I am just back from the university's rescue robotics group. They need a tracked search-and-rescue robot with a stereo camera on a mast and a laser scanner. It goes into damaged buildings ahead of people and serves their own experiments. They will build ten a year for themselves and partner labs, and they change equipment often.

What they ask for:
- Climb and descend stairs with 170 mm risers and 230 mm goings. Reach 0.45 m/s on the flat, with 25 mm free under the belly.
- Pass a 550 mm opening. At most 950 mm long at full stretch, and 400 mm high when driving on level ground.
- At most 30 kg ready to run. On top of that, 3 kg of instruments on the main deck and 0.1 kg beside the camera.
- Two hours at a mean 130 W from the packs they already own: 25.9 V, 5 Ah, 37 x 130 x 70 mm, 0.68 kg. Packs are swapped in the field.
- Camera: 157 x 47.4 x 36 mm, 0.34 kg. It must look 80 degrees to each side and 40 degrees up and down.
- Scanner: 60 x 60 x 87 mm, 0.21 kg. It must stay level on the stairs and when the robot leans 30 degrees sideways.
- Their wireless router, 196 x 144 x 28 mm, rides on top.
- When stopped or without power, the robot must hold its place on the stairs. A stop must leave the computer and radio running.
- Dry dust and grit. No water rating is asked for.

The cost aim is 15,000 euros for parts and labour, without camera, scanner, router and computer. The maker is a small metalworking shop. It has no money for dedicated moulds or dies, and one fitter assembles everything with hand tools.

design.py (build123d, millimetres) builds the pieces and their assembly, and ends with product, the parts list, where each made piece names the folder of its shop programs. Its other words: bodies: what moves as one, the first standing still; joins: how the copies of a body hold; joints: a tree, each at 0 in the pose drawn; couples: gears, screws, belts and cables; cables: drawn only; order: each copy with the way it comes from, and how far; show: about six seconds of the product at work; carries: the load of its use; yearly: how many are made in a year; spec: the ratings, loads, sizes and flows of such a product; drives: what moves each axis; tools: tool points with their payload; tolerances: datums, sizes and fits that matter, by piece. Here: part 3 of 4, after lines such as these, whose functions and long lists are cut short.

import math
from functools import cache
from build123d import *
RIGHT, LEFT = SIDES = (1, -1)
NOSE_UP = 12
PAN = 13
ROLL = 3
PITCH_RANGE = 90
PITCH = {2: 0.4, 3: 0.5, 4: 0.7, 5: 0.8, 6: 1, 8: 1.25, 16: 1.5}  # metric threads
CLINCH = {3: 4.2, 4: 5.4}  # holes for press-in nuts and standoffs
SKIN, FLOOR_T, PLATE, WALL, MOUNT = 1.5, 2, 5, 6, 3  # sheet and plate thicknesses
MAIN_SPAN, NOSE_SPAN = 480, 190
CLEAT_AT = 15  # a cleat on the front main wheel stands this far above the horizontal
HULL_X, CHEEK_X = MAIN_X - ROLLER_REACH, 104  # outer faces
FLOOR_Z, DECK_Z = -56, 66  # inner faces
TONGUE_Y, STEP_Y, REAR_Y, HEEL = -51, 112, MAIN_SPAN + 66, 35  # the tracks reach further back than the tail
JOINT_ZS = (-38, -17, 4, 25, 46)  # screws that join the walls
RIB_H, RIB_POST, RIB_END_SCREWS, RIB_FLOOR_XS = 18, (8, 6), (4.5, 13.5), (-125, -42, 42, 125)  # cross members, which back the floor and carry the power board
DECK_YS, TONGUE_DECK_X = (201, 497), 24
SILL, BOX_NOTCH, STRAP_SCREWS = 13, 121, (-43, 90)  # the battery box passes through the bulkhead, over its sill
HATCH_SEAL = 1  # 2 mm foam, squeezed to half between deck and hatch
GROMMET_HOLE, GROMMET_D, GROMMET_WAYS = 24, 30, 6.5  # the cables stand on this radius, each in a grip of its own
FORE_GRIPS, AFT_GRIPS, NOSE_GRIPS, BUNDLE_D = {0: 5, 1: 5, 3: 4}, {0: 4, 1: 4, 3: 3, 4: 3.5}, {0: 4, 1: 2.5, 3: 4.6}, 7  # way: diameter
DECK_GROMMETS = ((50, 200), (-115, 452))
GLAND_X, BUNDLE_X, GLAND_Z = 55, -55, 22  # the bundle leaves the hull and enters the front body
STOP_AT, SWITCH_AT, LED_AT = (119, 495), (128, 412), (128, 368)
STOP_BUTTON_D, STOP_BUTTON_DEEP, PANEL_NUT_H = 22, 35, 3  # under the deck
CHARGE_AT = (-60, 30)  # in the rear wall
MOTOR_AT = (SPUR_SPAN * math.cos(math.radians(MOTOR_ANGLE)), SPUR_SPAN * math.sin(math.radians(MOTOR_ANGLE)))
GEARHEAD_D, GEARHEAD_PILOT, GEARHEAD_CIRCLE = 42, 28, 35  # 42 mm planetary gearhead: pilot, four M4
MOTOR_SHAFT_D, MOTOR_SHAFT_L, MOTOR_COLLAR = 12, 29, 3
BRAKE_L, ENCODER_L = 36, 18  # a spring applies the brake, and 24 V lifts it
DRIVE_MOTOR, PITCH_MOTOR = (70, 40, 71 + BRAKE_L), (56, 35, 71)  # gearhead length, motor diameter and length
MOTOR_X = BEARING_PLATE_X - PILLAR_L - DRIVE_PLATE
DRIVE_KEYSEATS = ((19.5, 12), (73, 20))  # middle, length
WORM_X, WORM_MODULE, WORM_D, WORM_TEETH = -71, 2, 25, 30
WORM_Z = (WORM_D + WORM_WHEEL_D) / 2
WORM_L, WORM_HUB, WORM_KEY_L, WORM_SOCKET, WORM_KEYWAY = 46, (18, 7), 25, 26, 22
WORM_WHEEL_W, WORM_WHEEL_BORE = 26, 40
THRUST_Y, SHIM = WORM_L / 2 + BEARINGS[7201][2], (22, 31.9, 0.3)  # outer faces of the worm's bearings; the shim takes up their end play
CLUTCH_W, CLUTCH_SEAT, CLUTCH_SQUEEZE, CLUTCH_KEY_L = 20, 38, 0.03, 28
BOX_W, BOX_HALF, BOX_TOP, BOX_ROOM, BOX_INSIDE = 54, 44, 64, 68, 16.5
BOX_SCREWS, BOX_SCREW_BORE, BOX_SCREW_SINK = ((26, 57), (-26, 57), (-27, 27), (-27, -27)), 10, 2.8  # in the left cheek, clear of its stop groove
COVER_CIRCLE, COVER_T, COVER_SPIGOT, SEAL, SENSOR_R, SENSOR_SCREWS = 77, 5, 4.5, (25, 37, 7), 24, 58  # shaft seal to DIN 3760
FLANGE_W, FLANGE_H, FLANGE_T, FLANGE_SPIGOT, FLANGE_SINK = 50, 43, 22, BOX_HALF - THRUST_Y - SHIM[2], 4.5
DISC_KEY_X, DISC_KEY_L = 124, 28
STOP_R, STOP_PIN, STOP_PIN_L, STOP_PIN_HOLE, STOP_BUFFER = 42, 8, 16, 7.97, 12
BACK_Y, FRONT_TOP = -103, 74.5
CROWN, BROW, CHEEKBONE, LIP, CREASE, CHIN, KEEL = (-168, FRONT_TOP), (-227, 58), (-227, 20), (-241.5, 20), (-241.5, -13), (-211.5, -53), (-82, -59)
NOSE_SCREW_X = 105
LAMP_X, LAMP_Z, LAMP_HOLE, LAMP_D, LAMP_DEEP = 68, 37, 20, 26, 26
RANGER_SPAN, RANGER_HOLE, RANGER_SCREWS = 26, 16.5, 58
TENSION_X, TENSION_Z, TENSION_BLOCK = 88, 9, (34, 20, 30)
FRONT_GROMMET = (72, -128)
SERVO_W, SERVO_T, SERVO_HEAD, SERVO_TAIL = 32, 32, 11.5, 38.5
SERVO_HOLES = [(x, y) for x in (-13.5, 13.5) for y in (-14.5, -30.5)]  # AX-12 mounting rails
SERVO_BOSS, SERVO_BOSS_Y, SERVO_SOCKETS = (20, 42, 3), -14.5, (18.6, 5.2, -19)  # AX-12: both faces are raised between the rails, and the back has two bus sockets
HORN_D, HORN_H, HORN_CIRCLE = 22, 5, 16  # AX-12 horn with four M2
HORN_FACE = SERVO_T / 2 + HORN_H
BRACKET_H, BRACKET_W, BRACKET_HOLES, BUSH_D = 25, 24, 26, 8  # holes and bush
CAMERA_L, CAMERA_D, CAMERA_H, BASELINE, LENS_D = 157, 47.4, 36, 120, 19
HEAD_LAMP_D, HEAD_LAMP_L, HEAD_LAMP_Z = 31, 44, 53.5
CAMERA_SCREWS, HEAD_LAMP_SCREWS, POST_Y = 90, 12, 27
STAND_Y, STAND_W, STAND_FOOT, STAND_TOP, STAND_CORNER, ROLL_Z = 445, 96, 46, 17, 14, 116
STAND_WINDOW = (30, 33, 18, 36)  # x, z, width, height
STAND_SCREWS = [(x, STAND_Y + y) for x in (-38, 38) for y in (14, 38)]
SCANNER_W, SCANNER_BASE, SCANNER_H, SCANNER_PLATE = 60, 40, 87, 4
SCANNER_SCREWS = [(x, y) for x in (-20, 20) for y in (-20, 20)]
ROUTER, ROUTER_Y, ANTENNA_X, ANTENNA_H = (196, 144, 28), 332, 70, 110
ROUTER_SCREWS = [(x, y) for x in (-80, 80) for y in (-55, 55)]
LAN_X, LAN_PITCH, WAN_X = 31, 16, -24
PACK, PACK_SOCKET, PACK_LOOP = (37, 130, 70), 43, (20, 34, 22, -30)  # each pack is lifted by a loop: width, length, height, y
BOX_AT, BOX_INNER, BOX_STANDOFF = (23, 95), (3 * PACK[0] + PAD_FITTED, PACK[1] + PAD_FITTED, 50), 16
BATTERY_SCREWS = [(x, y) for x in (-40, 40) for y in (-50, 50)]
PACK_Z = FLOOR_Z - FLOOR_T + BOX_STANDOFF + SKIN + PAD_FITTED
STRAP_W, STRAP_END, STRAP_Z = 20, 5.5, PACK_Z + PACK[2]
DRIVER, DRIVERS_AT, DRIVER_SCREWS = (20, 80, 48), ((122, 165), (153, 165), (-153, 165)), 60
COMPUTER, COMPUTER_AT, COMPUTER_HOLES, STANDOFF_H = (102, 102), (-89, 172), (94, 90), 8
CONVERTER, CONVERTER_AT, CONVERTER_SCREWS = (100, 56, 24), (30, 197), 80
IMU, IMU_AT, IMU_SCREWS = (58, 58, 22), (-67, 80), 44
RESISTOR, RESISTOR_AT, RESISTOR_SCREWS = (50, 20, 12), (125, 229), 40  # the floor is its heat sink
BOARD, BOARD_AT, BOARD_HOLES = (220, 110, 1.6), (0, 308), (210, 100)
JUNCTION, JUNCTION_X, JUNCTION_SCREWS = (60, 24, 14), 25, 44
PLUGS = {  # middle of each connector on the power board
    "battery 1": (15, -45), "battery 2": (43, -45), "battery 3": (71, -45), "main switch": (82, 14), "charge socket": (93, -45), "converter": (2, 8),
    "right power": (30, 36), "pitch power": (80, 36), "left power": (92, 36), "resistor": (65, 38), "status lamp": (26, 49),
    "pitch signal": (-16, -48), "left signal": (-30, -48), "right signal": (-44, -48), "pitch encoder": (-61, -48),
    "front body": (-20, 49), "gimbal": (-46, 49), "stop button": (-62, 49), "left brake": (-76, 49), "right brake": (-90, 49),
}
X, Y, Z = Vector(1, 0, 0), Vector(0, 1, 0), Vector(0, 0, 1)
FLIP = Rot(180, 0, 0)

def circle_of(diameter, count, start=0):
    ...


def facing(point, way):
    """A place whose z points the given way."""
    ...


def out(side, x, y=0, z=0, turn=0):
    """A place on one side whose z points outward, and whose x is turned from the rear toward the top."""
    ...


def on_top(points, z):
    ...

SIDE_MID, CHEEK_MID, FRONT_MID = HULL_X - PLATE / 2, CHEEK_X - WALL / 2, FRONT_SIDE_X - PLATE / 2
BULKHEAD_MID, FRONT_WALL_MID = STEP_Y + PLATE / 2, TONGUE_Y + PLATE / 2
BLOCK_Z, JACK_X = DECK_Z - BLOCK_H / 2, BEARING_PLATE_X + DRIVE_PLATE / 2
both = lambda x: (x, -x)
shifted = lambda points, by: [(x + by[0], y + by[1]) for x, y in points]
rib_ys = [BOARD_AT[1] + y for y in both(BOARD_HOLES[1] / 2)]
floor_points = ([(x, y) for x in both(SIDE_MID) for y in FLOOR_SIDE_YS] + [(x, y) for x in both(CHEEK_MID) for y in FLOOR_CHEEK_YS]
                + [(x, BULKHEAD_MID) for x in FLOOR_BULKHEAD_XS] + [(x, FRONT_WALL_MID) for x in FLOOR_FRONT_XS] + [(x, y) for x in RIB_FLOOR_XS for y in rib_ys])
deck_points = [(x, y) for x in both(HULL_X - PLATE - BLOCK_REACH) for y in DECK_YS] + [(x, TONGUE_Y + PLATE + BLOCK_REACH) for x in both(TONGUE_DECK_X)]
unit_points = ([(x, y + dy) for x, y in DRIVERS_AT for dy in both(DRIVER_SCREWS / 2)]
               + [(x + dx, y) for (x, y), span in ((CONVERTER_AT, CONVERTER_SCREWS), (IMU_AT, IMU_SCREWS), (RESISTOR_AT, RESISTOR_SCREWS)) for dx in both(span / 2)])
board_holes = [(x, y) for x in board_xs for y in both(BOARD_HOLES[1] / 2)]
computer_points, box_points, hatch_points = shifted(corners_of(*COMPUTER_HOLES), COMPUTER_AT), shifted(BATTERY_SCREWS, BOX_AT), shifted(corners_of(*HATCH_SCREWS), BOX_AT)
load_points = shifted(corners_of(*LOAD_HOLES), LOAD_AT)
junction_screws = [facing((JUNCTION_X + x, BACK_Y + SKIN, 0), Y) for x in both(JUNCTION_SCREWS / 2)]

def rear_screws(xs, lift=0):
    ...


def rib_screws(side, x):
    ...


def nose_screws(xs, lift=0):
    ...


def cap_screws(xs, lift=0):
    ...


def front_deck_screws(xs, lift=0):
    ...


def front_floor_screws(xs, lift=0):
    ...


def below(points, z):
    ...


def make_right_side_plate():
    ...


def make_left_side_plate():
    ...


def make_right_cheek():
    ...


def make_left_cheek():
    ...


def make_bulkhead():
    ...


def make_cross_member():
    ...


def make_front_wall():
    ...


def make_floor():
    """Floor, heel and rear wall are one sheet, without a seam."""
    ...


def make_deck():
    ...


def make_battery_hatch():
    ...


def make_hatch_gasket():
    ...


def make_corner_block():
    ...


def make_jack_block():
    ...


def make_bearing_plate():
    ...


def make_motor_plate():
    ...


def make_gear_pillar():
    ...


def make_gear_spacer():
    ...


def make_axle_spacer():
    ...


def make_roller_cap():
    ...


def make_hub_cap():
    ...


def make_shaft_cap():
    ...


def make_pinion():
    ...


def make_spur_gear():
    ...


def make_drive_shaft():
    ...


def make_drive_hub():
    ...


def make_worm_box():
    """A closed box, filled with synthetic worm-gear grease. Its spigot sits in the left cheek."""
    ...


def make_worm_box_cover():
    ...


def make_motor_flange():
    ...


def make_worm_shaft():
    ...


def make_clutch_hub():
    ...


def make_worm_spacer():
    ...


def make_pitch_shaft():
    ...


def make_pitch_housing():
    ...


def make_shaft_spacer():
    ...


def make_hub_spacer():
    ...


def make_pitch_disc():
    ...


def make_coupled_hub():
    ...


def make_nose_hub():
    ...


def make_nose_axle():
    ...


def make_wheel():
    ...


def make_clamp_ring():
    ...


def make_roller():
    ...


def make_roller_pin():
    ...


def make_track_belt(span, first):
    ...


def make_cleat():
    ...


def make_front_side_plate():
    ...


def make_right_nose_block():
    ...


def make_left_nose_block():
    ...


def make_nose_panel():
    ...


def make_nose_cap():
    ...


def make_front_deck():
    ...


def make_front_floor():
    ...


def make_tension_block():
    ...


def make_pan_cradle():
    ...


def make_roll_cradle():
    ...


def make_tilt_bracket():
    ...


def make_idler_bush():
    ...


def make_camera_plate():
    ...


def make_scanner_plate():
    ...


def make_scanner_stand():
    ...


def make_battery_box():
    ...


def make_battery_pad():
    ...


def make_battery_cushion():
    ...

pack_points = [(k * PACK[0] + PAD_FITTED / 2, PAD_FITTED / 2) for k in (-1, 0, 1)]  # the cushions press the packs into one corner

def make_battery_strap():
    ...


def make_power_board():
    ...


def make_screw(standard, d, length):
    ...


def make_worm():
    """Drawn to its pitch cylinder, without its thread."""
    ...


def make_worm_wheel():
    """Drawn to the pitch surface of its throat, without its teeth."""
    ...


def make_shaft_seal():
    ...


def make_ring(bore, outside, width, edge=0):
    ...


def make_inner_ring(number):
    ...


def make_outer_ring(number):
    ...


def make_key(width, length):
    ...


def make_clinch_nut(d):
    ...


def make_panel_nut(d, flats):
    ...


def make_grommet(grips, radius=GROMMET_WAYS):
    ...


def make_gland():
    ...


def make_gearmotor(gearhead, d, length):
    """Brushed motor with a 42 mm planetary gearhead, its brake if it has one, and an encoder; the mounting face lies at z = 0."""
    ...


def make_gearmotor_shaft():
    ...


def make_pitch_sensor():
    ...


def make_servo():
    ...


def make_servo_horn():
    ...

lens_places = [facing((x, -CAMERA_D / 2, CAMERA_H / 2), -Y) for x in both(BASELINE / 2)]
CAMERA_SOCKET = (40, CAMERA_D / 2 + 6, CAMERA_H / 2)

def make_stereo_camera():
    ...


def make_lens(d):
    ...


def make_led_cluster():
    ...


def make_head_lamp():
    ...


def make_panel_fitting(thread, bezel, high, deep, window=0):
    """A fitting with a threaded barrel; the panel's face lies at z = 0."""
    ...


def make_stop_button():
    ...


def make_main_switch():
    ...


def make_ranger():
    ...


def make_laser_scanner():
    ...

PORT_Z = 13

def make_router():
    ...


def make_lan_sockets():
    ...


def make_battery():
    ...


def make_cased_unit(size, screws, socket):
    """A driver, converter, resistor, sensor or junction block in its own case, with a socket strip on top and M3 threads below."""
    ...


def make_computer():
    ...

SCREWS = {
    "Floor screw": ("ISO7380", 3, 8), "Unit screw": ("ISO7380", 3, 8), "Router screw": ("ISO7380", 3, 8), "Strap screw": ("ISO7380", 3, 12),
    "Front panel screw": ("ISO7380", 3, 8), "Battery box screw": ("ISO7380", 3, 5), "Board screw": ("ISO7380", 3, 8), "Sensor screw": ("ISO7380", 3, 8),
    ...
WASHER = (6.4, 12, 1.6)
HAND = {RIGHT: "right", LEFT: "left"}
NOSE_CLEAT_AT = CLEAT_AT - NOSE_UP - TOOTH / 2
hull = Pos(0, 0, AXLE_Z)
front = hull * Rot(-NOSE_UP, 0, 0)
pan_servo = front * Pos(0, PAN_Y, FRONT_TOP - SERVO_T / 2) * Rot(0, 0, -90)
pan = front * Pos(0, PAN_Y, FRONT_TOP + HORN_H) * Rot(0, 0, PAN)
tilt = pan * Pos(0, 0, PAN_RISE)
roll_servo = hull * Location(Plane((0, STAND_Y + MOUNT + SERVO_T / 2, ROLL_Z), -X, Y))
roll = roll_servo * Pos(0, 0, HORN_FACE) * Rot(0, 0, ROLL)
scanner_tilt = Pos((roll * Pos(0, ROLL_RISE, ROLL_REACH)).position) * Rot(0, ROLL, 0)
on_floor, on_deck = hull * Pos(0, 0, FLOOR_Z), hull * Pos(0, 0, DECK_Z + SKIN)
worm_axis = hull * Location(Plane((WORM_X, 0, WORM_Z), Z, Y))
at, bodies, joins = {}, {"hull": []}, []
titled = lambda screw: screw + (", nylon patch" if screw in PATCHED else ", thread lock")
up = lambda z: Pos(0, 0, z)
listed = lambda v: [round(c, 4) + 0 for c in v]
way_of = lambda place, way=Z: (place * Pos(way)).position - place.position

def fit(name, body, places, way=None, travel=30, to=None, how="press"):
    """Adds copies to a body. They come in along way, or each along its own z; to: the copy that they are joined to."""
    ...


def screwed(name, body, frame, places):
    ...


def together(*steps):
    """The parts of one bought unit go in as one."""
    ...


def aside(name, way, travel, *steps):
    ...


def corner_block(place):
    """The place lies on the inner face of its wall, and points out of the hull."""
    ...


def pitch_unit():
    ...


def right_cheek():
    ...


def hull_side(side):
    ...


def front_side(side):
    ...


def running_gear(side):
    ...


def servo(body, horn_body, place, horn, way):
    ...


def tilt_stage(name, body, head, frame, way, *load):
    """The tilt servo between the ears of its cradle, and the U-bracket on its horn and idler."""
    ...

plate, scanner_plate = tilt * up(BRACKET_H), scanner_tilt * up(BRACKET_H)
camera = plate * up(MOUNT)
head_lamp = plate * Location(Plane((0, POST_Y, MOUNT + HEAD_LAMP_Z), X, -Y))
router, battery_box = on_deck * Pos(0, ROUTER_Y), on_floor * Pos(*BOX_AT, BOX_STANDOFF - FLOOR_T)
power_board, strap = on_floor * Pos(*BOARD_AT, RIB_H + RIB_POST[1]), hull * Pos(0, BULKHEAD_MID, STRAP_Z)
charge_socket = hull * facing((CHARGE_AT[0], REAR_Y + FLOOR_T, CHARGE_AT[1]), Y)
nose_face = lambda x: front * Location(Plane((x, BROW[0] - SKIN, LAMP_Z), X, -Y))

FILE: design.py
def camera_load():
    head, way = "camera", way_of(plate)
    return (fit("Camera plate", head, plate)
        + together(fit("Stereo camera", head, camera, -way_of(plate, Y), 60), fit("Camera lens", head, [camera * place * up(-5) for place in lens_places], way))
        + screwed("Camera screw", head, plate, below([(x, 0) for x in both(BRACKET_HOLES / 2)], -SKIN))
        + screwed("Sensor screw", head, plate, below([(x, 0) for x in both(CAMERA_SCREWS / 2)], 0))
        + together(fit("Head lamp", head, head_lamp, way), fit("Lamp lens", head, head_lamp * up(HEAD_LAMP_L - 3.5)))
        + screwed("Lamp screw", head, plate, [facing((x, POST_Y + MOUNT, MOUNT + HEAD_LAMP_Z), Y) for x in both(HEAD_LAMP_SCREWS / 2)]))


def scanner_load():
    return (fit("Scanner plate", "scanner", scanner_plate)
        + screwed("Scanner plate screw", "scanner", scanner_plate, below([(x, 0) for x in both(BRACKET_HOLES / 2)], -SKIN))
        + fit("Laser scanner", "scanner", scanner_plate * up(SCANNER_PLATE))
        + screwed("Sensor screw", "scanner", scanner_plate, below(SCANNER_SCREWS, 0)))


def fitting(name, nut, body, place, lens=False, panel=SKIN):
    unit = [fit(name, body, place, travel=40)] + ([fit(f"{name} lens", body, place * up(0.5), to=name)] if lens else [])  # the lamp is sold with its lens pressed in
    return together(*unit) + fit(nut, body, place * up(-panel) * FLIP, travel=40)


order = sum([
    fit("Left cheek", "hull", hull * Pos(-CHEEK_MID, 0, 0)),
    pitch_unit(),
    screwed("Worm box screw", "hull", hull, [out(LEFT, CHEEK_X - BOX_SCREW_SINK, y, z) for y, z in BOX_SCREWS]),
    right_cheek(),
    aside("front wall", -Y, 60,
        fit("Front wall", "hull", hull * Pos(0, FRONT_WALL_MID, 0)),
        fit("Cable gland", "hull", hull * facing((GLAND_X, TONGUE_Y + PLATE, GLAND_Z), Y)),
        *[corner_block(hull * Location(Plane((x, TONGUE_Y + PLATE, BLOCK_Z), X, -Y))) for x in both(TONGUE_DECK_X)]),
    screwed("Wall screw", "hull", hull, [facing((x, TONGUE_Y, z), -Y) for x in both(CHEEK_MID) for z in JOINT_ZS]),
    fit("Bulkhead", "hull", hull * Pos(0, BULKHEAD_MID, 0), -Z, 130),
    screwed("Wall screw", "hull", hull, [facing((x, STEP_Y + PLATE, z), Y) for x in both(CHEEK_MID) for z in JOINT_ZS]),
    *[hull_side(side) for side in SIDES],
    fit("Cross member", "hull", [on_floor * Pos(0, y) for y in rib_ys], -Z),
    *[screwed("Wall screw", "hull", hull, rib_screws(side, HULL_X)) for side in SIDES],
    aside("floor", -Z, 130,
        fit("Floor", "hull", hull),
        fit("Standoff", "hull", [on_floor * Pos(x, y, -FLOOR_T) for x, y in computer_points], -Z, to="Floor"),
        fit("Box standoff", "hull", [on_floor * Pos(x, y, -FLOOR_T) for x, y in box_points], -Z, to="Floor"),
        fitting("Charge socket", "Panel nut M16", "hull", charge_socket, panel=FLOOR_T),
        fit("Motor driver", "hull", [on_floor * Pos(x, y) for x, y in DRIVERS_AT]),
        *[fit(name, "hull", on_floor * Pos(*point)) for name, point in (("Converter", CONVERTER_AT), ("Inertial unit", IMU_AT), ("Braking resistor", RESISTOR_AT))],
        screwed("Unit screw", "hull", on_floor, below(unit_points, -FLOOR_T)),
        fit("Computer", "hull", on_floor * Pos(*COMPUTER_AT, STANDOFF_H - FLOOR_T)),
        screwed("Board screw", "hull", on_floor, on_top(computer_points, STANDOFF_H - FLOOR_T + BOARD[2]))),
    screwed("Floor screw", "hull", on_floor, below(floor_points, -FLOOR_T)),
    screwed("Floor screw", "hull", hull, rear_screws(both(SIDE_MID), FLOOR_T)),
    screwed("Jack screw", "hull", hull, [facing((x, REAR_Y + FLOOR_T, 0), Y) for x in both(JACK_X)]),
    fit("Power board", "hull", power_board, travel=110),
    screwed("Board screw", "hull", power_board, on_top(board_holes, BOARD[2])),
    aside("battery box", Z, 120,
        fit("Battery box", "hull", battery_box),
        fit("Battery cushion", "hull", [battery_box * Rot(0, 0, turn) * Location(Plane((-span / 2, 0, 28), Y, X)) for turn, span in zip((0, 90), BOX_INNER)], to="Battery box", how="glue")),
    screwed("Battery box screw", "hull", battery_box, on_top(BATTERY_SCREWS, SKIN)),
    fit("Battery pad", "hull", battery_box * up(SKIN), travel=130),
    *[front_side(side) for side in SIDES],
    aside("front floor", -way_of(front), 150,
        fit("Front floor", "front body", front),
        fit("Bundle grommet", "front body", front * facing((BUNDLE_X, BACK_Y + SKIN, -GLAND_Z), Y), to="Front floor", how="snap"),
        fit("Junction block", "front body", front * Location(Plane((JUNCTION_X, BACK_Y, 0), X, -Y))),
        screwed("Unit screw", "front body", front, junction_screws)),
    screwed("Front panel screw", "front body", front, front_floor_screws(both(FRONT_MID), SKIN)),
    fit("Nose panel", "front body", front, -way_of(front, Y), 50),
    screwed("Nose screw", "front body", front, nose_screws(both(NOSE_SCREW_X), SKIN)),
    screwed("Tension screw", "front body", front, [facing((x, LIP[0] - SKIN, TENSION_Z), -Y) for x in both(TENSION_X)]),
    aside("nose cap", way_of(front), 80,
        fit("Nose cap", "front body", front),
        fitting("Nose lamp", "Panel nut M20", "front body", nose_face(LAMP_X), lens=True),
        fitting("Infrared lamp", "Panel nut M20", "front body", nose_face(-LAMP_X), lens=True),
        fit("Ultrasonic ranger", "front body", nose_face(0), way_of(front, Y)),
        screwed("Ranger screw", "front body", nose_face(0), on_top([(x, 0) for x in both(RANGER_SCREWS / 2)], 0))),
    screwed("Front panel screw", "front body", front, cap_screws(both(FRONT_MID), SKIN)),
    aside("front deck", way_of(front), 60,
        fit("Front deck", "front body", front * up(FRONT_TOP)),
        fit("Nose grommet", "front body", front * Pos(*FRONT_GROMMET, FRONT_TOP + SKIN), to="Front deck", how="snap"),
        servo("front body", "camera mast", pan_servo, pan * up(-HORN_FACE), -way_of(front)),
        screwed("Servo screw", "front body", pan_servo, on_top(SERVO_HOLES, SERVO_T / 2 + SKIN))),
    screwed("Front panel screw", "front body", front, front_deck_screws(both(FRONT_MID), SKIN)),
    fit("Pan cradle", "camera mast", pan),
    screwed("Servo screw", "camera mast", pan, on_top(circle_of(HORN_CIRCLE, 4, 45), SKIN)),
    tilt_stage("camera", "camera mast", "camera", tilt, way_of(pan), camera_load),
    *[running_gear(side) for side in SIDES],
    aside("deck", Z, 60,
        fit("Deck", "hull", on_deck * up(-SKIN)),
        fit("Clinch nut M4", "hull", [on_deck * place for place in below(STAND_SCREWS + hatch_points + load_points, -SKIN)], to="Deck"),
        *[fit(name, "hull", on_deck * Pos(x, y), to="Deck", how="snap") for name, (x, y) in zip(("Fore grommet", "Aft grommet"), DECK_GROMMETS)],
        fitting("Stop button", "Panel nut M22", "hull", on_deck * Pos(*STOP_AT)),
        fitting("Status lamp", "Panel nut M8", "hull", on_deck * Pos(*LED_AT)),
        fit("Main switch", "hull", on_deck * Pos(*SWITCH_AT), -Z),
        fit("Panel nut M12", "hull", on_deck * Pos(*SWITCH_AT)),
        together(fit("Router", "hull", router), fit("Router sockets", "hull", router * Pos(LAN_X, -ROUTER[1] / 2, PORT_Z))),
        screwed("Router screw", "hull", router, below(ROUTER_SCREWS, -SKIN))),
    screwed("Deck screw", "hull", on_deck, on_top(deck_points, 0)),
    screwed("Load screw", "hull", on_deck, on_top(load_points, 0)),  # they close the nuts until instruments are fitted
    *[fit("Battery", "hull", hull * Pos(x, y, PACK_Z), travel=130) for x, y in shifted(pack_points, BOX_AT)],
    fit("Battery strap", "hull", strap, travel=60),
    screwed("Strap screw", "hull", strap, on_top([(x, 0) for x in STRAP_SCREWS], MOUNT)),
    aside("hatch", Z, 30,
        fit("Battery hatch", "hull", on_deck * Pos(*BOX_AT, HATCH_SEAL)),
        fit("Hatch gasket", "hull", on_deck * Pos(*BOX_AT), -Z, to="Battery hatch", how="glue")),
    screwed("Hatch screw", "hull", on_deck, on_top(hatch_points, HATCH_SEAL + SKIN)),
    aside("scanner stand", Z, 30,
        fit("Scanner stand", "hull", on_deck * Pos(0, STAND_Y)),
        servo("hull", "scanner gimbal", roll_servo, roll_servo * Rot(0, 0, ROLL), Y),
        screwed("Roll servo screw", "hull", roll_servo, below(SERVO_HOLES, -SERVO_T / 2 - MOUNT))),
    screwed("Stand screw", "hull", on_deck, on_top(STAND_SCREWS, MOUNT)),
    fit("Roll cradle", "scanner gimbal", roll),
    screwed("Servo screw", "scanner gimbal", roll, on_top(circle_of(HORN_CIRCLE, 4, 45), SKIN)),
    tilt_stage("scanner", "scanner gimbal", "scanner", scanner_tilt, way_of(scanner_tilt), scanner_load),
], [])


# ---------------------------------------------------------------- the harness

def cable(d, finish, *runs, bend=4.2):
    """A cable along the corners of its runs (body, frame, points), rounded to bend times its diameter where there is room."""
    corners = [(body, (frame * Pos(point)).position) for body, frame, *points in runs for point in points]
    legs = [b - a for (_, a), (_, b) in zip(corners, corners[1:])]
    turns = [math.radians(a.get_angle(b)) for a, b in zip(legs, legs[1:])]
    wants = [0] + [bend * d * math.tan(turn / 2) for turn in turns] + [0]
    shares = [min(1, leg.length / max(a + b, 1)) for leg, a, b in zip(legs, wants, wants[1:])]
    through = [(*corners[0], legs[0])]
    for k, turn in enumerate(turns):
        (body, corner), a, b = corners[k + 1], legs[k].normalized(), legs[k + 1].normalized()
        reach = wants[k + 1] * min(shares[k:k + 2])
        through += [(body, corner - a * reach, a), (body, corner + (b - a).normalized() * reach * math.tan(turn / 4), a + b), (body, corner + b * reach, b)]
    through.append((*corners[-1], legs[-1]))
    kept = [point for point, after in zip(through, through[1:]) if (point[1] - after[1]).length > 1] + through[-1:]
    return {"d": d, "finish": finish, "through": [[body, listed(point), listed(way.normalized())] for body, point, way in kept]}


def in_hull(*points):
    return "hull", hull, *points


def in_front(*points):
    return "front body", front, *points


def rise(socket, level):
    """From an upright socket to the level at which its cable runs."""
    return socket, (*socket[:2], level)


def drop(socket, level):
    return rise(socket, level)[::-1]


def hop(d, finish, start, end, level, *corners):
    return cable(d, finish, in_hull(*rise(start, level), *[(x, y, level) for x, y in corners], *drop(end, level)))


POWER, SIGNAL, BLUE, GREY = "#a02018 rubber", "black rubber", "#2848c8 plastic", "light grey plastic"
SERVO_WIRES = ("black plastic", "#d06020 plastic", "#d8b030 plastic")
BOARD_Z, COMPUTER_Z = FLOOR_Z + RIB_H + RIB_POST[1] + BOARD[2], FLOOR_Z - FLOOR_T + STANDOFF_H + BOARD[2]
plug = {name: (BOARD_AT[0] + x, BOARD_AT[1] + y, BOARD_Z + 1) for name, (x, y) in PLUGS.items()}
pack_plugs = [(x, y + PACK_SOCKET, STRAP_Z + 6) for x, y in shifted(pack_points, BOX_AT)]
pitch_driver, left_driver, right_driver = ({name: (x, y + dy, FLOOR_Z + DRIVER[2] + 5) for name, dy in dict(motor=-27, encoder=-9, signal=9, power=27).items()} for x, y in DRIVERS_AT)
computer_port = {name: (COMPUTER_AT[0] + 11 * k, COMPUTER_AT[1] + COMPUTER[1] / 2 - 9, COMPUTER_Z + 15) for k, name in enumerate(("power", "board", "inertial unit", "scanner", "ranger", "camera", "router"), -3)}
converter_port = lambda x: (CONVERTER_AT[0] + x, CONVERTER_AT[1], FLOOR_Z + CONVERTER[2] + 5)
junction_port = lambda x: ((JUNCTION_X + x, BACK_Y - JUNCTION[2] - 5, 0), (JUNCTION_X + x, -152, 0))
MOTOR_Y, TAIL_X = MAIN_SPAN + MOTOR_AT[0], DRIVE_MOTOR[0] + DRIVE_MOTOR[2] + ENCODER_L - MOTOR_X
PITCH_TAIL_Y = BOX_HALF + FLANGE_T + PITCH_MOTOR[0] + PITCH_MOTOR[2] + ENCODER_L
fore_hole, aft_hole, nose_hole = (lambda k, z, centre=centre: (*shifted(circle_of(2 * GROMMET_WAYS, 5), centre)[k], z) for centre in (*DECK_GROMMETS, FRONT_GROMMET))
lamp_tail = lambda x: ((x, -178, LAMP_Z), (x, BROW[0] - SKIN + LAMP_DEEP, LAMP_Z))
scanner_side = lambda x, y, z=10: (x, y, SCANNER_PLATE + z)


def servo_lead(*runs):
    """Supply, return and bus of a servo, as three wires side by side."""
    return [cable(1.4, finish, *[(body, Pos(k, -k, k) * frame, *points) for body, frame, *points in runs], bend=8) for k, finish in enumerate(SERVO_WIRES, -1)]


def motor_leads(d, finish, lead, dz):
    """The leads of one kind from the three gearmotors, each to its own driver. They keep inboard of the motor plates, away from the gears."""
    right, left, pitch = MOTOR_AT[1] + dz, dz - MOTOR_AT[1], WORM_Z - dz
    return [cable(d, finish, in_hull((-TAIL_X, MOTOR_Y, right), (-92, MOTOR_Y, right), *drop(right_driver[lead], 33 + dz))),
            cable(d, finish, in_hull((TAIL_X, MOTOR_Y, left), (116, MOTOR_Y, left), (124, 330, left + 6), (140, 280, 34 + dz), *drop(left_driver[lead], 34 + dz))),
            cable(d, finish, in_hull((WORM_X, PITCH_TAIL_Y, pitch), (WORM_X, PITCH_TAIL_Y + 20, pitch), (76, PITCH_TAIL_Y + 16, pitch), *drop(pitch_driver[lead], pitch)))]


def brake_lead(side, level, corner):
    x, z = -side * (TAIL_X - ENCODER_L - BRAKE_L / 2), side * MOTOR_AT[1]
    return cable(3, SIGNAL, in_hull(*rise(plug[f"{HAND[side]} brake"], level), (*corner, level), (x, 388, z), (x, MOTOR_Y - DRIVE_MOTOR[1] / 2, z)))


def servo_socket(servo, way, lead):
    """The run from a servo's back into one of its two sockets."""
    back = SERVO_T / 2 + SERVO_BOSS[2]
    return [(servo * Pos(way * SERVO_SOCKETS[0] / 4, SERVO_SOCKETS[2], z)).position for z in (-back - lead, 5 - back)]


WORLD, lan_x = Location(), LAN_X + 1.5 * LAN_PITCH
harness = [
    *[hop(5, POWER, socket, plug[f"battery {k}"], 57) for k, socket in enumerate(pack_plugs, 1)],
    cable(7, POWER, in_hull(*rise(plug["main switch"], 55), (plug["main switch"][0], SWITCH_AT[1], 55), (SWITCH_AT[0] - 8.5, SWITCH_AT[1], 55))),
    cable(4.5, POWER, in_hull(*rise(plug["charge socket"], 51), (0, 360, 51), (CHARGE_AT[0], 470, 51), (CHARGE_AT[0], 500, CHARGE_AT[1]), (CHARGE_AT[0], REAR_Y + FLOOR_T - 14, CHARGE_AT[1]))),
    hop(3, SIGNAL, plug["stop button"], (*STOP_AT, DECK_Z + SKIN - STOP_BUTTON_DEEP), 8, (-80, 400), (-80, 478)),
    cable(2.5, SIGNAL, in_hull(*rise(plug["status lamp"], 61), (60, LED_AT[1], 61), (LED_AT[0] - 4, LED_AT[1], 61))),
    hop(5, POWER, plug["pitch power"], pitch_driver["power"], 26, (106, 318)), hop(3, SIGNAL, plug["pitch signal"], pitch_driver["signal"], 10, (6, 238), (84, 234), (100, 180)),
    hop(5, POWER, plug["left power"], left_driver["power"], 18, (152, 316)), hop(3, SIGNAL, plug["left signal"], left_driver["signal"], 16, (-4, 232), (136, 228), (138, 186)),
    hop(5, POWER, plug["right power"], right_driver["power"], 17), hop(3, SIGNAL, plug["right signal"], right_driver["signal"], 9),
    *motor_leads(4.5, POWER, "motor", 8),
    *motor_leads(3, SIGNAL, "encoder", -8),
    brake_lead(RIGHT, 24, (-74, 378)), brake_lead(LEFT, -12, (-60, 380)),
    hop(3.5, POWER, plug["resistor"], (*RESISTOR_AT, FLOOR_Z + RESISTOR[2] + 5), -4, (66, 302), (112, 280)),
    hop(3, SIGNAL, plug["pitch encoder"], (WORM_X + BOX_W / 2 + COVER_T + 9, 0, SENSOR_R), 43, (-36, 226), (-36, 30)),
    hop(4.5, POWER, plug["converter"], converter_port(38), -4),
    hop(4, POWER, converter_port(-36), computer_port["power"], -12, (-96, 196)),
    cable(3.5, SIGNAL, in_hull(*rise(computer_port["board"], -10), (-132, 262, -10), (-132, BOARD_AT[1], BOARD_Z + 1), (-BOARD[0] / 2, BOARD_AT[1], BOARD_Z + 1))),
    hop(3.5, SIGNAL, computer_port["inertial unit"], (*IMU_AT, FLOOR_Z + IMU[2] + 5), -5, (-100, 170)),
    # Through the rear grommet: router supply, scanner supply and data, gimbal servos
    cable(3.5, SIGNAL, in_hull(*rise(converter_port(-24), -4), (-6, 263, -4), (-37, 357, 1), aft_hole(4, 1), aft_hole(4, 86), (-70, 424, 82), (-70, ROUTER_Y + ROUTER[1] / 2, DECK_Z + SKIN + PORT_Z))),
    cable(4, GREY, in_hull(*rise(converter_port(-12), -4), (2, 263, -4), (-30, 360, 1), aft_hole(1, 1), aft_hole(1, 91), (-72, 500, 84), (-60, 548, 120)),
          ("scanner", scanner_plate, scanner_side(-52, 34), scanner_side(-52, 0), scanner_side(-SCANNER_W / 2, 0))),
    cable(4, GREY, in_hull(*rise(computer_port["scanner"], 51), (-106, 420, 48), aft_hole(0, 46), aft_hole(0, 90), (-52, 462, 90), (-48, 468, 140)),
          ("scanner", scanner_plate, scanner_side(-25, -46, 8), scanner_side(50, -42, 0), scanner_side(50, 0), scanner_side(SCANNER_W / 2, 0))),
    cable(3, SIGNAL, in_hull(*rise(plug["gimbal"], 41), (-118, 410, 41), aft_hole(3, 41), aft_hole(3, 97), (-100, 418, 97)), ("hull", WORLD, *servo_socket(roll_servo, -1, 27))),
    cable(3, SIGNAL, ("hull", WORLD, *servo_socket(roll_servo, 1, 14)[::-1]), in_hull((-STAND_WINDOW[0], 431, 97), (-STAND_WINDOW[0], 478, 97), (-52, 505, 86)),
          ("scanner gimbal", WORLD, *servo_socket(scanner_tilt * out(RIGHT, 0), -1, 26))),
    # Through the forward grommet: router LAN, camera and ranger, the last two in open loops over the pitch joint
    cable(5, BLUE, in_hull(*rise(computer_port["router"], 4), fore_hole(1, 4), fore_hole(1, 92), (lan_x, 248, DECK_Z + SKIN + PORT_Z),
                           (lan_x, ROUTER_Y - ROUTER[1] / 2 + 12, DECK_Z + SKIN + PORT_Z)), bend=3.5),

    cable(5, SIGNAL, in_hull(*rise(computer_port["camera"], 12), fore_hole(0, 12), fore_hole(0, 100), (135, 135, 85), (90, 75, 80), (-45, 55, 82), (-45, -5, 82), (45, -15, 85)),
          ("camera", camera, (50, 70, -55), (CAMERA_SOCKET[0], 62, CAMERA_SOCKET[2]), CAMERA_SOCKET), bend=5),
    cable(4, BLUE, in_hull(*rise(computer_port["ranger"], 20), fore_hole(3, 20), fore_hole(3, 92), (-60, 125, 73), (-65, 70, 73), (45, 45, 73), (95, 0, 98)),
          in_front((100, -65, 95), nose_hole(0, 114), nose_hole(0, 30), (0, -180, LAMP_Z), (0, BROW[0] + 14, LAMP_Z))),
    # The sleeved bundle to the junction block passes beside the packs, and hangs in a loop between the two bodies
    cable(BUNDLE_D, SIGNAL, in_hull(*rise(plug["front body"], 43), (82, 290, 43), (88, 170, 43), (88, 17, 43), (GLAND_X, -8, GLAND_Z), (GLAND_X, -80, GLAND_Z)),
          in_front((GLAND_X, -88, 62), (0, -88, 62), (0, -76, -GLAND_Z), (BUNDLE_X, -76, -GLAND_Z), (BUNDLE_X, -152, -GLAND_Z), *junction_port(-20)[::-1]), bend=3.5),
    *[cable(3, SIGNAL, in_front(*junction_port(dx), *lamp_tail(x))) for dx, x in ((20, LAMP_X), (-10, -LAMP_X))],
    *servo_lead(in_front(junction_port(-2)[0], (JUNCTION_X - 2, -138, 0), (JUNCTION_X - 2, -142, 20)), ("front body", WORLD, *servo_socket(pan_servo, 1, 20))),
    *servo_lead(("front body", WORLD, *servo_socket(pan_servo, -1, 12)[::-1]), in_front(nose_hole(3, 28), nose_hole(3, 94), (42, -150, 82), (32, -104, 84)),
                ("camera mast", pan, (-10, 45, 18), (-42, 30, 24)), ("camera mast", WORLD, *servo_socket(tilt * out(RIGHT, 0), 1, 23))),
    cable(2.5, SIGNAL, in_front(*junction_port(10)[:1], (JUNCTION_X + 10, -140, 0), (70, -140, 10), nose_hole(1, 40), nose_hole(1, 105), (35, -82, 88), (-30, -84, 96)),
          ("camera", plate, (-30, 55, 10), (-24, 38, 42), (-24, 23, MOUNT + HEAD_LAMP_Z), (-13, 23, MOUNT + HEAD_LAMP_Z))),
]


def copies(name, piece):
    return [place * piece for place in at[name]]


if __name__ == "__main__":
    assembly = Compound(children=[
        *copies("Front wall", make_front_wall()),  # Front wall
        *copies("Cable gland", make_gland()),  # Cable gland
        *copies("Worm", make_worm()),  # Worm
        *copies("Worm box", make_worm_box()),  # Worm box
        *copies("Bearing 7201 outer ring", make_outer_ring(7201)),  # Bearing 7201 outer ring
        *copies("Bearing 7201 inner ring", make_inner_ring(7201)),  # Bearing 7201 inner ring
        *copies("Worm shaft", make_worm_shaft()),  # Worm shaft
        *copies("Worm key", make_key(4, WORM_KEY_L)),  # Worm key
        *copies("Shim", make_ring(*SHIM)),  # Shim
        *copies("Pitch shaft", make_pitch_shaft()),  # Pitch shaft
        *copies("Clutch key", make_key(8, CLUTCH_KEY_L)),  # Clutch key
        *copies("Clutch hub", make_clutch_hub()),  # Clutch hub
        *copies("Tolerance ring", make_ring(CLUTCH_SEAT - CLUTCH_SQUEEZE, WORM_WHEEL_BORE + CLUTCH_SQUEEZE, CLUTCH_W)),  # Tolerance ring
        *copies("Worm wheel", make_worm_wheel()),  # Worm wheel
        *copies("Worm spacer", make_worm_spacer()),  # Worm spacer
        *copies("Worm box cover", make_worm_box_cover()),  # Worm box cover
        *copies("Shaft seal", make_shaft_seal()),  # Shaft seal
        *copies("Bearing 6804 outer ring", make_outer_ring(6804)),  # Bearing 6804 outer ring
        *copies("Bearing 6804 inner ring", make_inner_ring(6804)),  # Bearing 6804 inner ring
        *copies("Motor flange", make_motor_flange()),  # Motor flange
        *copies("Pitch gearmotor", make_gearmotor(*PITCH_MOTOR)),  # Pitch gearmotor
        *copies("Pitch gearmotor shaft", make_gearmotor_shaft()),  # Pitch gearmotor shaft
        *copies("Pitch encoder", make_pitch_sensor()),  # Pitch encoder
        *copies("Pitch encoder rotor", make_ring(25, 31, 18)),  # Pitch encoder rotor
        *copies("Right cheek", make_right_cheek()),  # Right cheek
        *copies("Pitch housing", make_pitch_housing()),  # Pitch housing
        *copies("Bearing 6004 outer ring", make_outer_ring(6004)),  # Bearing 6004 outer ring
        *copies("Bearing 6004 inner ring", make_inner_ring(6004)),  # Bearing 6004 inner ring
        *copies("Corner block", make_corner_block()),  # Corner block
        *copies("Left cheek", make_left_cheek()),  # Left cheek
        *copies("Bulkhead", make_bulkhead()),  # Bulkhead
        *copies("Right side plate", make_right_side_plate()),  # Right side plate
        *copies("Left side plate", make_left_side_plate()),  # Left side plate
        *copies("Cross member", make_cross_member()),  # Cross member
        *copies("Roller", make_roller()),  # Roller
        *copies("Roller pin", make_roller_pin()),  # Roller pin
        *copies("Roller cap", make_roller_cap()),  # Roller cap
        *copies("Washer", make_ring(*WASHER)),  # Washer
        *copies("Motor plate", make_motor_plate()),  # Motor plate
        *copies("Bearing 6002 outer ring", make_outer_ring(6002)),  # Bearing 6002 outer ring
        *copies("Bearing 6002 inner ring", make_inner_ring(6002)),  # Bearing 6002 inner ring
        *copies("Drive gearmotor", make_gearmotor(*DRIVE_MOTOR)),  # Drive gearmotor
        *copies("Drive gearmotor shaft", make_gearmotor_shaft()),  # Drive gearmotor shaft
        *copies("Pinion", make_pinion()),  # Pinion
        *copies("Drive shaft", make_drive_shaft()),  # Drive shaft
        *copies("Gear key", make_key(5, DRIVE_KEYSEATS[0][1])),  # Gear key
        *copies("Spur gear", make_spur_gear()),  # Spur gear
        *copies("Gear spacer", make_gear_spacer()),  # Gear spacer
        *copies("Gear pillar", make_gear_pillar()),  # Gear pillar
        *copies("Bearing plate", make_bearing_plate()),  # Bearing plate
        *copies("Jack block", make_jack_block()),  # Jack block
        *copies("Floor", make_floor()),  # Floor
        *copies("Standoff", make_ring(3, CLINCH[3], STANDOFF_H)),  # Standoff
        *copies("Box standoff", make_ring(3, CLINCH[3], BOX_STANDOFF)),  # Box standoff
        *copies("Motor driver", make_cased_unit(DRIVER, [(0, y) for y in both(DRIVER_SCREWS / 2)], (10, 70))),  # Motor driver
        *copies("Converter", make_cased_unit(CONVERTER, [(x, 0) for x in both(CONVERTER_SCREWS / 2)], (80, 10))),  # Converter
        *copies("Braking resistor", make_cased_unit(RESISTOR, [(x, 0) for x in both(RESISTOR_SCREWS / 2)], (10, 10))),  # Braking resistor
        *copies("Inertial unit", make_cased_unit(IMU, [(x, 0) for x in both(IMU_SCREWS / 2)], (10, 10))),  # Inertial unit
        *copies("Computer", make_computer()),  # Computer
        *copies("Power board", make_power_board()),  # Power board
        *copies("Battery box", make_battery_box()),  # Battery box
        *copies("Battery cushion", make_battery_cushion()),  # Battery cushion
        *copies("Charge socket", make_panel_fitting(16, 19, 4, 14, 12)),  # Charge socket
        *copies("Panel nut M16", make_panel_nut(16, 21)),  # Panel nut M16
        *copies("Shaft spacer", make_shaft_spacer()),  # Shaft spacer
        *copies("Disc key", make_key(6, DISC_KEY_L)),  # Disc key
        *copies("Pitch disc", make_pitch_disc()),  # Pitch disc
        *copies("Stop pin", make_ring(0, STOP_PIN, STOP_PIN_L, 0.8)),  # Stop pin
        *copies("Stop buffer", make_ring(STOP_PIN - 0.2, STOP_BUFFER, 7)),  # Stop buffer
        *copies("Front side plate", make_front_side_plate()),  # Front side plate
        *copies("Right nose block", make_right_nose_block()),  # Right nose block
        *copies("Nose axle", make_nose_axle()),  # Nose axle
        *copies("Tension block", make_tension_block()),  # Tension block
        *copies("Left nose block", make_left_nose_block()),  # Left nose block
        *copies("Front floor", make_front_floor()),  # Front floor
        *copies("Bundle grommet", make_grommet({0: BUNDLE_D}, 0)),  # Bundle grommet
        *copies("Junction block", make_cased_unit(JUNCTION, [(x, 0) for x in both(JUNCTION_SCREWS / 2)], (52, 10))),  # Junction block
        *copies("Nose panel", make_nose_panel()),  # Nose panel
        *copies("Nose cap", make_nose_cap()),  # Nose cap
        *copies("Nose lamp", make_panel_fitting(LAMP_HOLE, LAMP_D, 3.5, LAMP_DEEP, 18)),  # Nose lamp
        *copies("Nose lamp lens", make_led_cluster()),  # Nose lamp lens
        *copies("Panel nut M20", make_panel_nut(20, 26)),  # Panel nut M20
        *copies("Infrared lamp", make_panel_fitting(LAMP_HOLE, LAMP_D - 4, 3.5, LAMP_DEEP, 18)),  # Infrared lamp
        *copies("Infrared lamp lens", make_led_cluster()),  # Infrared lamp lens
        *copies("Ultrasonic ranger", make_ranger()),  # Ultrasonic ranger
        *copies("Front deck", make_front_deck()),  # Front deck
        *copies("Nose grommet", make_grommet(NOSE_GRIPS)),  # Nose grommet
        *copies("Servo", make_servo()),  # Servo
        *copies("Servo horn", make_servo_horn()),  # Servo horn
        *copies("Pan cradle", make_pan_cradle()),  # Pan cradle
        *copies("Tilt bracket", make_tilt_bracket()),  # Tilt bracket
        *copies("Camera plate", make_camera_plate()),  # Camera plate
        *copies("Stereo camera", make_stereo_camera()),  # Stereo camera
        *copies("Camera lens", make_lens(LENS_D)),  # Camera lens
        *copies("Head lamp", make_head_lamp()),  # Head lamp
        *copies("Lamp lens", make_lens(24)),  # Lamp lens
        *copies("Idler bush", make_idler_bush()),  # Idler bush
        *copies("Nose hub", make_nose_hub()),  # Nose hub
        *copies("Axle spacer", make_axle_spacer()),  # Axle spacer
        *copies("Wheel", make_wheel()),  # Wheel
        *copies("Clamp ring", make_clamp_ring()),  # Clamp ring
        *copies("Hub cap", make_hub_cap()),  # Hub cap
        *copies("Coupled hub", make_coupled_hub()),  # Coupled hub
        *copies("Hub spacer", make_hub_spacer()),  # Hub spacer
        *copies("Shaft cap", make_shaft_cap()),  # Shaft cap
        *copies("Hub key", make_key(5, DRIVE_KEYSEATS[1][1])),  # Hub key
        *copies("Drive hub", make_drive_hub()),  # Drive hub
        *copies("Front track belt", make_track_belt(NOSE_SPAN, NOSE_CLEAT_AT)),  # Front track belt
        *copies("Cleat", make_cleat()),  # Cleat
        *copies("Main track belt", make_track_belt(MAIN_SPAN, CLEAT_AT)),  # Main track belt
        *copies("Battery pad", make_battery_pad()),  # Battery pad
        *copies("Battery", make_battery()),  # Battery
        *copies("Battery strap", make_battery_strap()),  # Battery strap
        *copies("Deck", make_deck()),  # Deck
        *copies("Battery hatch", make_battery_hatch()),  # Battery hatch
        *copies("Hatch gasket", make_hatch_gasket()),  # Hatch gasket
        *copies("Clinch nut M4", make_clinch_nut(4)),  # Clinch nut M4
        *copies("Fore grommet", make_grommet(FORE_GRIPS)),  # Fore grommet
        *copies("Aft grommet", make_grommet(AFT_GRIPS)),  # Aft grommet
        *copies("Stop button", make_stop_button()),  # Stop button
        *copies("Panel nut M22", make_panel_nut(22, 26)),  # Panel nut M22
        *copies("Status lamp", make_panel_fitting(8, 13, 4, 12)),  # Status lamp
        *copies("Panel nut M8", make_panel_nut(8, 13)),  # Panel nut M8
        *copies("Main switch", make_main_switch()),  # Main switch
        *copies("Panel nut M12", make_panel_nut(12, 16)),  # Panel nut M12
        *copies("Router", make_router()),  # Router
        *copies("Router sockets", make_lan_sockets()),  # Router sockets
        *copies("Scanner stand", make_scanner_stand()),  # Scanner stand
        *copies("Roll cradle", make_roll_cradle()),  # Roll cradle
        *copies("Scanner plate", make_scanner_plate()),  # Scanner plate
        *copies("Laser scanner", make_laser_scanner()),  # Laser scanner
        *copies("Worm box screw, thread lock", make_screw(*SCREWS["Worm box screw"])),  # Worm box screw, thread lock
        *copies("Cover screw, thread lock", make_screw(*SCREWS["Cover screw"])),  # Cover screw, thread lock
        *copies("Jack screw, nylon patch", make_screw(*SCREWS["Jack screw"])),  # Jack screw, nylon patch
        *copies("Roller cap screw, nylon patch", make_screw(*SCREWS["Roller cap screw"])),  # Roller cap screw, nylon patch
        *copies("Strap screw, nylon patch", make_screw(*SCREWS["Strap screw"])),  # Strap screw, nylon patch
        *copies("Hatch screw, nylon patch", make_screw(*SCREWS["Hatch screw"])),  # Hatch screw, nylon patch
        *copies("Load screw, nylon patch", make_screw(*SCREWS["Load screw"])),  # Load screw, nylon patch
        *copies("Pitch motor screw, thread lock", make_screw(*SCREWS["Pitch motor screw"])),  # Pitch motor screw, thread lock
        *copies("Flange screw, thread lock", make_screw(*SCREWS["Flange screw"])),  # Flange screw, thread lock
        *copies("Sensor screw, nylon patch", make_screw(*SCREWS["Sensor screw"])),  # Sensor screw, nylon patch
        *copies("Housing screw, thread lock", make_screw(*SCREWS["Housing screw"])),  # Housing screw, thread lock
        *copies("Block screw, thread lock", make_screw(*SCREWS["Block screw"])),  # Block screw, thread lock
        *copies("Wall screw, thread lock", make_screw(*SCREWS["Wall screw"])),  # Wall screw, thread lock
        *copies("Roller screw, thread lock", make_screw(*SCREWS["Roller screw"])),  # Roller screw, thread lock
        *copies("Motor screw, thread lock", make_screw(*SCREWS["Motor screw"])),  # Motor screw, thread lock
        *copies("Pillar screw, thread lock", make_screw(*SCREWS["Pillar screw"])),  # Pillar screw, thread lock
        *copies("Clamp screw, nylon patch", make_screw(*SCREWS["Clamp screw"])),  # Clamp screw, nylon patch
        *copies("Unit screw, thread lock", make_screw(*SCREWS["Unit screw"])),  # Unit screw, thread lock
        *copies("Board screw, nylon patch", make_screw(*SCREWS["Board screw"])),  # Board screw, nylon patch
        *copies("Battery box screw, nylon patch", make_screw(*SCREWS["Battery box screw"])),  # Battery box screw, nylon patch
        *copies("Floor screw, thread lock", make_screw(*SCREWS["Floor screw"])),  # Floor screw, thread lock
        *copies("Axle screw, nylon patch", make_screw(*SCREWS["Axle screw"])),  # Axle screw, nylon patch
        *copies("Disc screw, thread lock", make_screw(*SCREWS["Disc screw"])),  # Disc screw, thread lock
        *copies("Front panel screw, thread lock", make_screw(*SCREWS["Front panel screw"])),  # Front panel screw, thread lock
        *copies("Nose screw, thread lock", make_screw(*SCREWS["Nose screw"])),  # Nose screw, thread lock
        *copies("Tension screw, nylon patch", make_screw(*SCREWS["Tension screw"])),  # Tension screw, nylon patch
        *copies("Ranger screw, nylon patch", make_screw(*SCREWS["Ranger screw"])),  # Ranger screw, nylon patch
        *copies("Servo screw, thread lock", make_screw(*SCREWS["Servo screw"])),  # Servo screw, thread lock
        *copies("Camera screw, thread lock", make_screw(*SCREWS["Camera screw"])),  # Camera screw, thread lock
        *copies("Lamp screw, thread lock", make_screw(*SCREWS["Lamp screw"])),  # Lamp screw, thread lock
        *copies("Bush screw, thread lock", make_screw(*SCREWS["Bush screw"])),  # Bush screw, thread lock
        *copies("Wheel screw, thread lock", make_screw(*SCREWS["Wheel screw"])),  # Wheel screw, thread lock
        *copies("Hub screw, thread lock", make_screw(*SCREWS["Hub screw"])),  # Hub screw, thread lock
        *copies("Shaft screw, thread lock", make_screw(*SCREWS["Shaft screw"])),  # Shaft screw, thread lock
        *copies("Router screw, nylon patch", make_screw(*SCREWS["Router screw"])),  # Router screw, nylon patch
        *copies("Deck screw, nylon patch", make_screw(*SCREWS["Deck screw"])),  # Deck screw, nylon patch
        *copies("Stand screw, thread lock", make_screw(*SCREWS["Stand screw"])),  # Stand screw, thread lock
        *copies("Roll servo screw, thread lock", make_screw(*SCREWS["Roll servo screw"])),  # Roll servo screw, thread lock
        *copies("Scanner plate screw, thread lock", make_screw(*SCREWS["Scanner plate screw"])),  # Scanner plate screw, thread lock
    ])


# ---------------------------------------------------------------- the product

BLACK, BRIGHT = "black paint", "anodised aluminium"
MADE = {
    ("aluminium 6061-T6", BLACK): ["Right side plate", "Left side plate", "Right cheek", "Left cheek", "Bulkhead", "Front wall", "Front side plate", "Right nose block", "Left nose block", "Scanner plate",
                                   "Coupled hub", "Drive hub"],
    ("aluminium 6061-T6", BRIGHT): ["Corner block", "Jack block", "Tension block", "Bearing plate", "Motor plate", "Gear pillar", "Worm box", "Worm box cover", "Motor flange", "Pitch housing", "Nose hub",
                                    "Cross member", "Battery strap"],
    ("aluminium 7075-T6", BRIGHT): ["Pitch disc", "Roller pin", "Gear spacer", "Axle spacer", "Worm spacer", "Shaft spacer", "Hub spacer", "Nose axle", "Roller cap", "Hub cap", "Shaft cap"],
    ("aluminium 5052-H32", BLACK): ["Floor", "Nose panel", "Front floor", "Pan cradle", "Roll cradle", "Tilt bracket", "Camera plate", "Scanner stand", "Front deck", "Nose cap", "Clamp ring"],
    ("aluminium 5052-H32", "#2b2e38 paint"): ["Deck", "Battery hatch"],
    ("aluminium 5052-H32", BRIGHT): ["Battery box"],
    ("alloy steel 42CrMo4", "blackened steel"): ["Pitch shaft", "Drive shaft", "Pinion", "Spur gear", "Worm shaft", "Clutch hub"],
    ("acetal (POM)", "black plastic"): ["Wheel", "Idler bush"],
    ("acetal (POM)", "white plastic"): ["Roller"],
    ("rubber NR", "black rubber"): ["Cleat"],
    ("foam", "dark grey foam"): ["Battery pad", "Battery cushion", "Hatch gasket"],
    ("FR4", "green plastic"): ["Power board"],
}


def thread(d, start, end, male=False, pitch=None):
    return {"male": male, "d": d, "pitch": pitch or PITCH[d], "from": listed(start), "to": listed(end)}


def threads(places, d, depth):
    return [thread(d, place.position, (place * up(-depth)).position) for place in places]


def unit(name, finish, grams, material="ABS", threads=()):
    return {"bought": name, "finish": finish, "material": material, "grams": grams, "threads": list(threads)}


def barrel(d, deep):
    return [thread(d, (0, 0, 0), (0, 0, -deep), True, 1)]


def panel_nut(d, grams):
    return unit(f"panel nut M{d}x1", "nickel", grams, "brass C360", [thread(d, (0, 0, 0), (0, 0, PANEL_NUT_H), pitch=1)])


def gearmotor(name, text, grams):
    return {name: unit(text, "black paint", grams, "steel DC01", threads(on_top(circle_of(GEARHEAD_CIRCLE, 4), 0), 4, 10)),
            name + " shaft": unit(text, "steel", 45, "steel C45", threads([up(MOTOR_SHAFT_L)], 4, 10))}


SERVO = "bus servo AX-12A 12 V 1.5 N m, 254:1 gearbox, with potentiometer"
ENCODER = "absolute encoder 5 V 12 bit, 25 mm hollow shaft with clamp ring"
CAMERA = "stereo camera, 120 mm baseline, IEEE 1394, 12 V 2.5 W"
HEAD_LAMP, NOSE_LAMP, INFRARED = "white LED spot lamp 24 V 3 W", "white LED panel lamp 24 V 3 W, M20", "infrared LED panel lamp 24 V 2 W, M20"
WORM_SET = "worm reducer set 30:1, module 2, centres 42.5, self-locking, 34 N m lasting, 125 N m peak: hardened and ground worm, throated bronze wheel"
THRUST_BEARING = "angular-contact ball bearing 7201 B 2RS, 12 x 32 x 10, 40 degrees"
BEARING_GRAMS = {6002: 30, 6004: 69, 6804: 18}
WIRELESS = "wireless LAN router 12 V 6 W with two antennas"
pieces = {name: {"folder": name.lower().replace(" ", "_"), "material": material, "finish": finish} for (material, finish), names in MADE.items() for name in names}
pieces |= {titled(name): {"bought": f"{standard} M{d}x{length}", "finish": "stainless steel"} for name, (standard, d, length) in SCREWS.items()}
for name in ("Front panel screw", "Ranger screw", "Servo screw", "Roll servo screw", "Floor screw"):
    pieces[titled(name)]["finish"] = "blackened steel"
pieces[titled("Roller screw")] = {"bought": "ISO7380 M6x16 10.9", "finish": "zinc steel"}
pieces |= {f"Bearing {number} {ring} ring": {"bought": f"BEARING {number}", "grams": round(share * grams)} for number, grams in BEARING_GRAMS.items() for ring, share in (("inner", 0.3), ("outer", 0.7))}
pieces |= gearmotor("Drive gearmotor", "brushed DC motor 24 V 150 W 6940 rpm with planetary gearhead 43:1, spring-applied brake 24 V 6 W 0.4 N m, 500-line encoder, suppressed", 975)
pieces |= gearmotor("Pitch gearmotor", "brushed DC motor 24 V 90 W 7000 rpm with planetary gearhead 26:1, 500-line encoder, suppressed", 685)
pieces |= {
    "Worm": unit(WORM_SET, "steel", 105, "case-hardening steel 16MnCr5"),
    "Worm wheel": unit(WORM_SET, "bronze", 340, "phosphor bronze"),
    "Bearing 7201 outer ring": unit(THRUST_BEARING, "steel", 25, "bearing steel 100Cr6"),
    "Bearing 7201 inner ring": unit(THRUST_BEARING, "steel", 11, "bearing steel 100Cr6"),
    "Shim": unit("shim ring DIN 988 22 x 32 x 0.3, chosen from 0.1 to 0.5", "steel", 1, "steel DC01"),
    "Tolerance ring": unit("tolerance ring BN 40 x 20, slipping at 110 N m", "stainless steel", 10, "stainless spring steel 301"),
    "Shaft seal": unit("radial shaft seal DIN 3760 A 25 x 37 x 7, NBR", "black rubber", 7, "rubber NBR"),
    "Worm key": unit(f"parallel key DIN 6885 A 4x4x{WORM_KEY_L}", "steel", 3, "steel C45"),
    "Clutch key": unit(f"parallel key DIN 6885 A 8x7x{CLUTCH_KEY_L}", "steel", 11, "steel C45"),
    "Disc key": unit(f"parallel key DIN 6885 A 6x6x{DISC_KEY_L}", "steel", 8, "steel C45"),
    "Gear key": unit("parallel key DIN 6885 A 5x5x12", "steel", 2, "steel C45"),
    "Hub key": unit("parallel key DIN 6885 A 5x5x20", "steel", 4, "steel C45"),
    "Washer": {"bought": "ISO7089 M6"},
    "Standoff": {"bought": f"STANDOFF M3x{STANDOFF_H}"},
    "Box standoff": {"bought": f"STANDOFF M3x{BOX_STANDOFF}"},
    "Clinch nut M4": {"bought": "CLINCH M4"},
    "Stop pin": {"bought": f"ISO2338 {STOP_PIN}x{STOP_PIN_L}"},
    "Stop buffer": unit("rubber buffer sleeve 7.8 x 12 x 7", "black rubber", 1, "rubber NBR"),
    "Cable gland": {"bought": "GLAND M16", "finish": "black plastic", "material": "PA6", "grams": 8},
    **{f"{name} grommet": unit(f"slit rubber grommet for a 24 mm hole, with grips of {', '.join(map(str, grips))} mm", "black rubber", 3, "rubber EPDM")
       for name, grips in (("Fore", FORE_GRIPS.values()), ("Aft", AFT_GRIPS.values()), ("Nose", NOSE_GRIPS.values()), ("Bundle", [BUNDLE_D]))},
    "Main track belt": unit("toothed belt T20, 20 mm pitch, 50 wide, 1460 long, steel cords, guide rib", "black rubber", 553, "rubber CR"),
    "Front track belt": unit("toothed belt T20, 20 mm pitch, 50 wide, 880 long, steel cords, guide rib", "black rubber", 335, "rubber CR"),
    "Pitch encoder": unit(ENCODER, "black plastic", 35, "PA6-GF30"),
    "Pitch encoder rotor": unit(ENCODER, "aluminium", 13, "aluminium 6061-T6"),
    "Servo": unit(SERVO, "black plastic", 52, "PA6-GF30", threads(on_top(SERVO_HOLES, SERVO_T / 2) + below(SERVO_HOLES, -SERVO_T / 2), 2, 6) + threads(below([(0, 0)], -SERVO_T / 2 - SERVO_BOSS[2]), 3, 7)),
    "Servo horn": unit(SERVO, "black plastic", 3, "PA6-GF30", threads(on_top(circle_of(HORN_CIRCLE, 4, 45), HORN_FACE), 2, HORN_H - 0.3)),
    "Stereo camera": unit(CAMERA, "#f0d880 paint", 336, "aluminium 6061-T6", threads(below([(x, 0) for x in both(BRACKET_HOLES / 2) + both(CAMERA_SCREWS / 2)], 0), 3, 7)),
    "Camera lens": unit(CAMERA, "#4a4a5e plastic", 3, "glass"),
    "Head lamp": unit(HEAD_LAMP, "black paint", 45, "aluminium 6061-T6", threads(below([(x, 0) for x in both(HEAD_LAMP_SCREWS / 2)], 0), 4, 7)),
    "Lamp lens": unit(HEAD_LAMP, "white plastic", 2, "PC"),
    "Nose lamp": unit(NOSE_LAMP, "chrome", 22, "aluminium 6061-T6", barrel(LAMP_HOLE, LAMP_DEEP)),
    "Nose lamp lens": unit(NOSE_LAMP, "white plastic", 1, "PC"),
    "Infrared lamp": unit(INFRARED, "grey paint", 20, "aluminium 6061-T6", barrel(LAMP_HOLE, LAMP_DEEP)),
    "Infrared lamp lens": unit(INFRARED, "black plastic", 1, "PC"),
    "Ultrasonic ranger": unit("ultrasonic ranger 5 V 25 mA, USB", "black plastic", 15, threads=threads(on_top([(x, 0) for x in both(RANGER_SCREWS / 2)], -SKIN), 2, 6)),
    "Laser scanner": unit("laser scanner 270 degrees 30 m, 12 V 8 W, USB", "black plastic", 210, "PC", threads(below(SCANNER_SCREWS, 0), 3, 6)),
    "Router": unit(WIRELESS, "#1e2028 plastic", 330, threads=threads(below(ROUTER_SCREWS, 0), 3, 8)),
    "Router sockets": unit(WIRELESS, "#e8a840 plastic", 15),
    "Stop button": unit("stop push button 22 mm, 24 V 3 A, latching, normally closed", "#c0281e plastic", 25, threads=barrel(STOP_BUTTON_D, STOP_BUTTON_DEEP)),
    "Main switch": unit("toggle switch 30 V 30 A", "chrome", 25, "brass C360", [thread(12, (0, 0, 9), (0, 0, -SKIN), True, 1)]),
    "Status lamp": unit("green LED panel indicator 24 V 10 mA", "dark green plastic", 4, threads=barrel(8, 12)),
    "Charge socket": unit("panel socket 2 pole 30 V 7 A, keyed, M16", "chrome", 14, "brass C360", barrel(16, 14)),
    "Panel nut M8": panel_nut(8, 2), "Panel nut M12": panel_nut(12, 3), "Panel nut M16": panel_nut(16, 4), "Panel nut M20": panel_nut(20, 7), "Panel nut M22": panel_nut(22, 7),
    "Battery": unit("lithium-ion battery 25.9 V 5 Ah with pull loop, and protection board with thermistor", "blue plastic", 680, "PVC"),
    "Motor driver": unit("motor driver 10 to 36 V, 6 A lasting, 10 A peak, with encoder input and addressable serial port", "black paint", 85, "aluminium 6061-T6", threads(below([(0, y) for y in both(DRIVER_SCREWS / 2)], 0), 3, 8)),
    "Converter": unit("DC/DC converter 24 V to 12 V 100 W", "aluminium", 160, "aluminium 6061-T6", threads(below([(x, 0) for x in both(CONVERTER_SCREWS / 2)], 0), 3, 8)),
    "Braking resistor": unit("wirewound resistor 2.7 ohm 50 W in an aluminium case", "aluminium", 30, "aluminium 6061-T6", threads(below([(x, 0) for x in both(RESISTOR_SCREWS / 2)], 0), 3, 8)),
    "Junction block": unit("junction block 30 V 4 A, six keyed sockets", "grey plastic", 25, "PA6", threads(below([(x, 0) for x in both(JUNCTION_SCREWS / 2)], 0), 3, 8)),
    "Inertial unit": unit("inertial measurement unit 5 V 0.4 W, USB", "orange paint", 50, "aluminium 6061-T6", threads(below([(x, 0) for x in both(IMU_SCREWS / 2)], 0), 3, 8)),
    "Computer": unit("single-board computer 12 V 25 W with heat sink and fan, USB, LAN and IEEE 1394", "dark green plastic", 250, "FR4"),
}


def hinge(name, on, moves, place, axis, *limits):
    return {"name": name, "type": "hinge", "on": on, "moves": moves, "at": listed(place.position), "axis": listed(axis), **({"range": list(limits)} if limits else {})}


# The sensor heads have no stops: their ranges are the controller's. It interlocks the pitch drive with the camera head: the nose rises
# above 55 degrees only once the pan servo reports the middle and the tilt servo level or lower, and they stay there until the nose is down again.
# When set for a deck load over 40 mm tall, it keeps the nose below 45 degrees
joints = [
    hinge("pitch", "hull", "front body", hull, -X, -PITCH_RANGE - NOSE_UP, PITCH_RANGE - NOSE_UP) | {"after": {"camera pan": -PAN}},
    hinge("worm", "hull", "worm", worm_axis, Y),
    hinge("camera pan", "front body", "camera mast", pan, way_of(pan), -90 - PAN, 90 - PAN),
    hinge("camera tilt", "camera mast", "camera", tilt, -way_of(tilt, X), -45, 45),
    hinge("scanner roll", "hull", "scanner gimbal", roll, Y, -45 - ROLL, 45 - ROLL),
    hinge("scanner tilt", "scanner gimbal", "scanner", scanner_tilt, -way_of(scanner_tilt, X), -60, 60),
]
couples = [{"follows": "worm", "drive": "pitch", "ratio": -WORM_TEETH, "between": ["Worm-1", "Worm wheel-1"], "unit": True}]
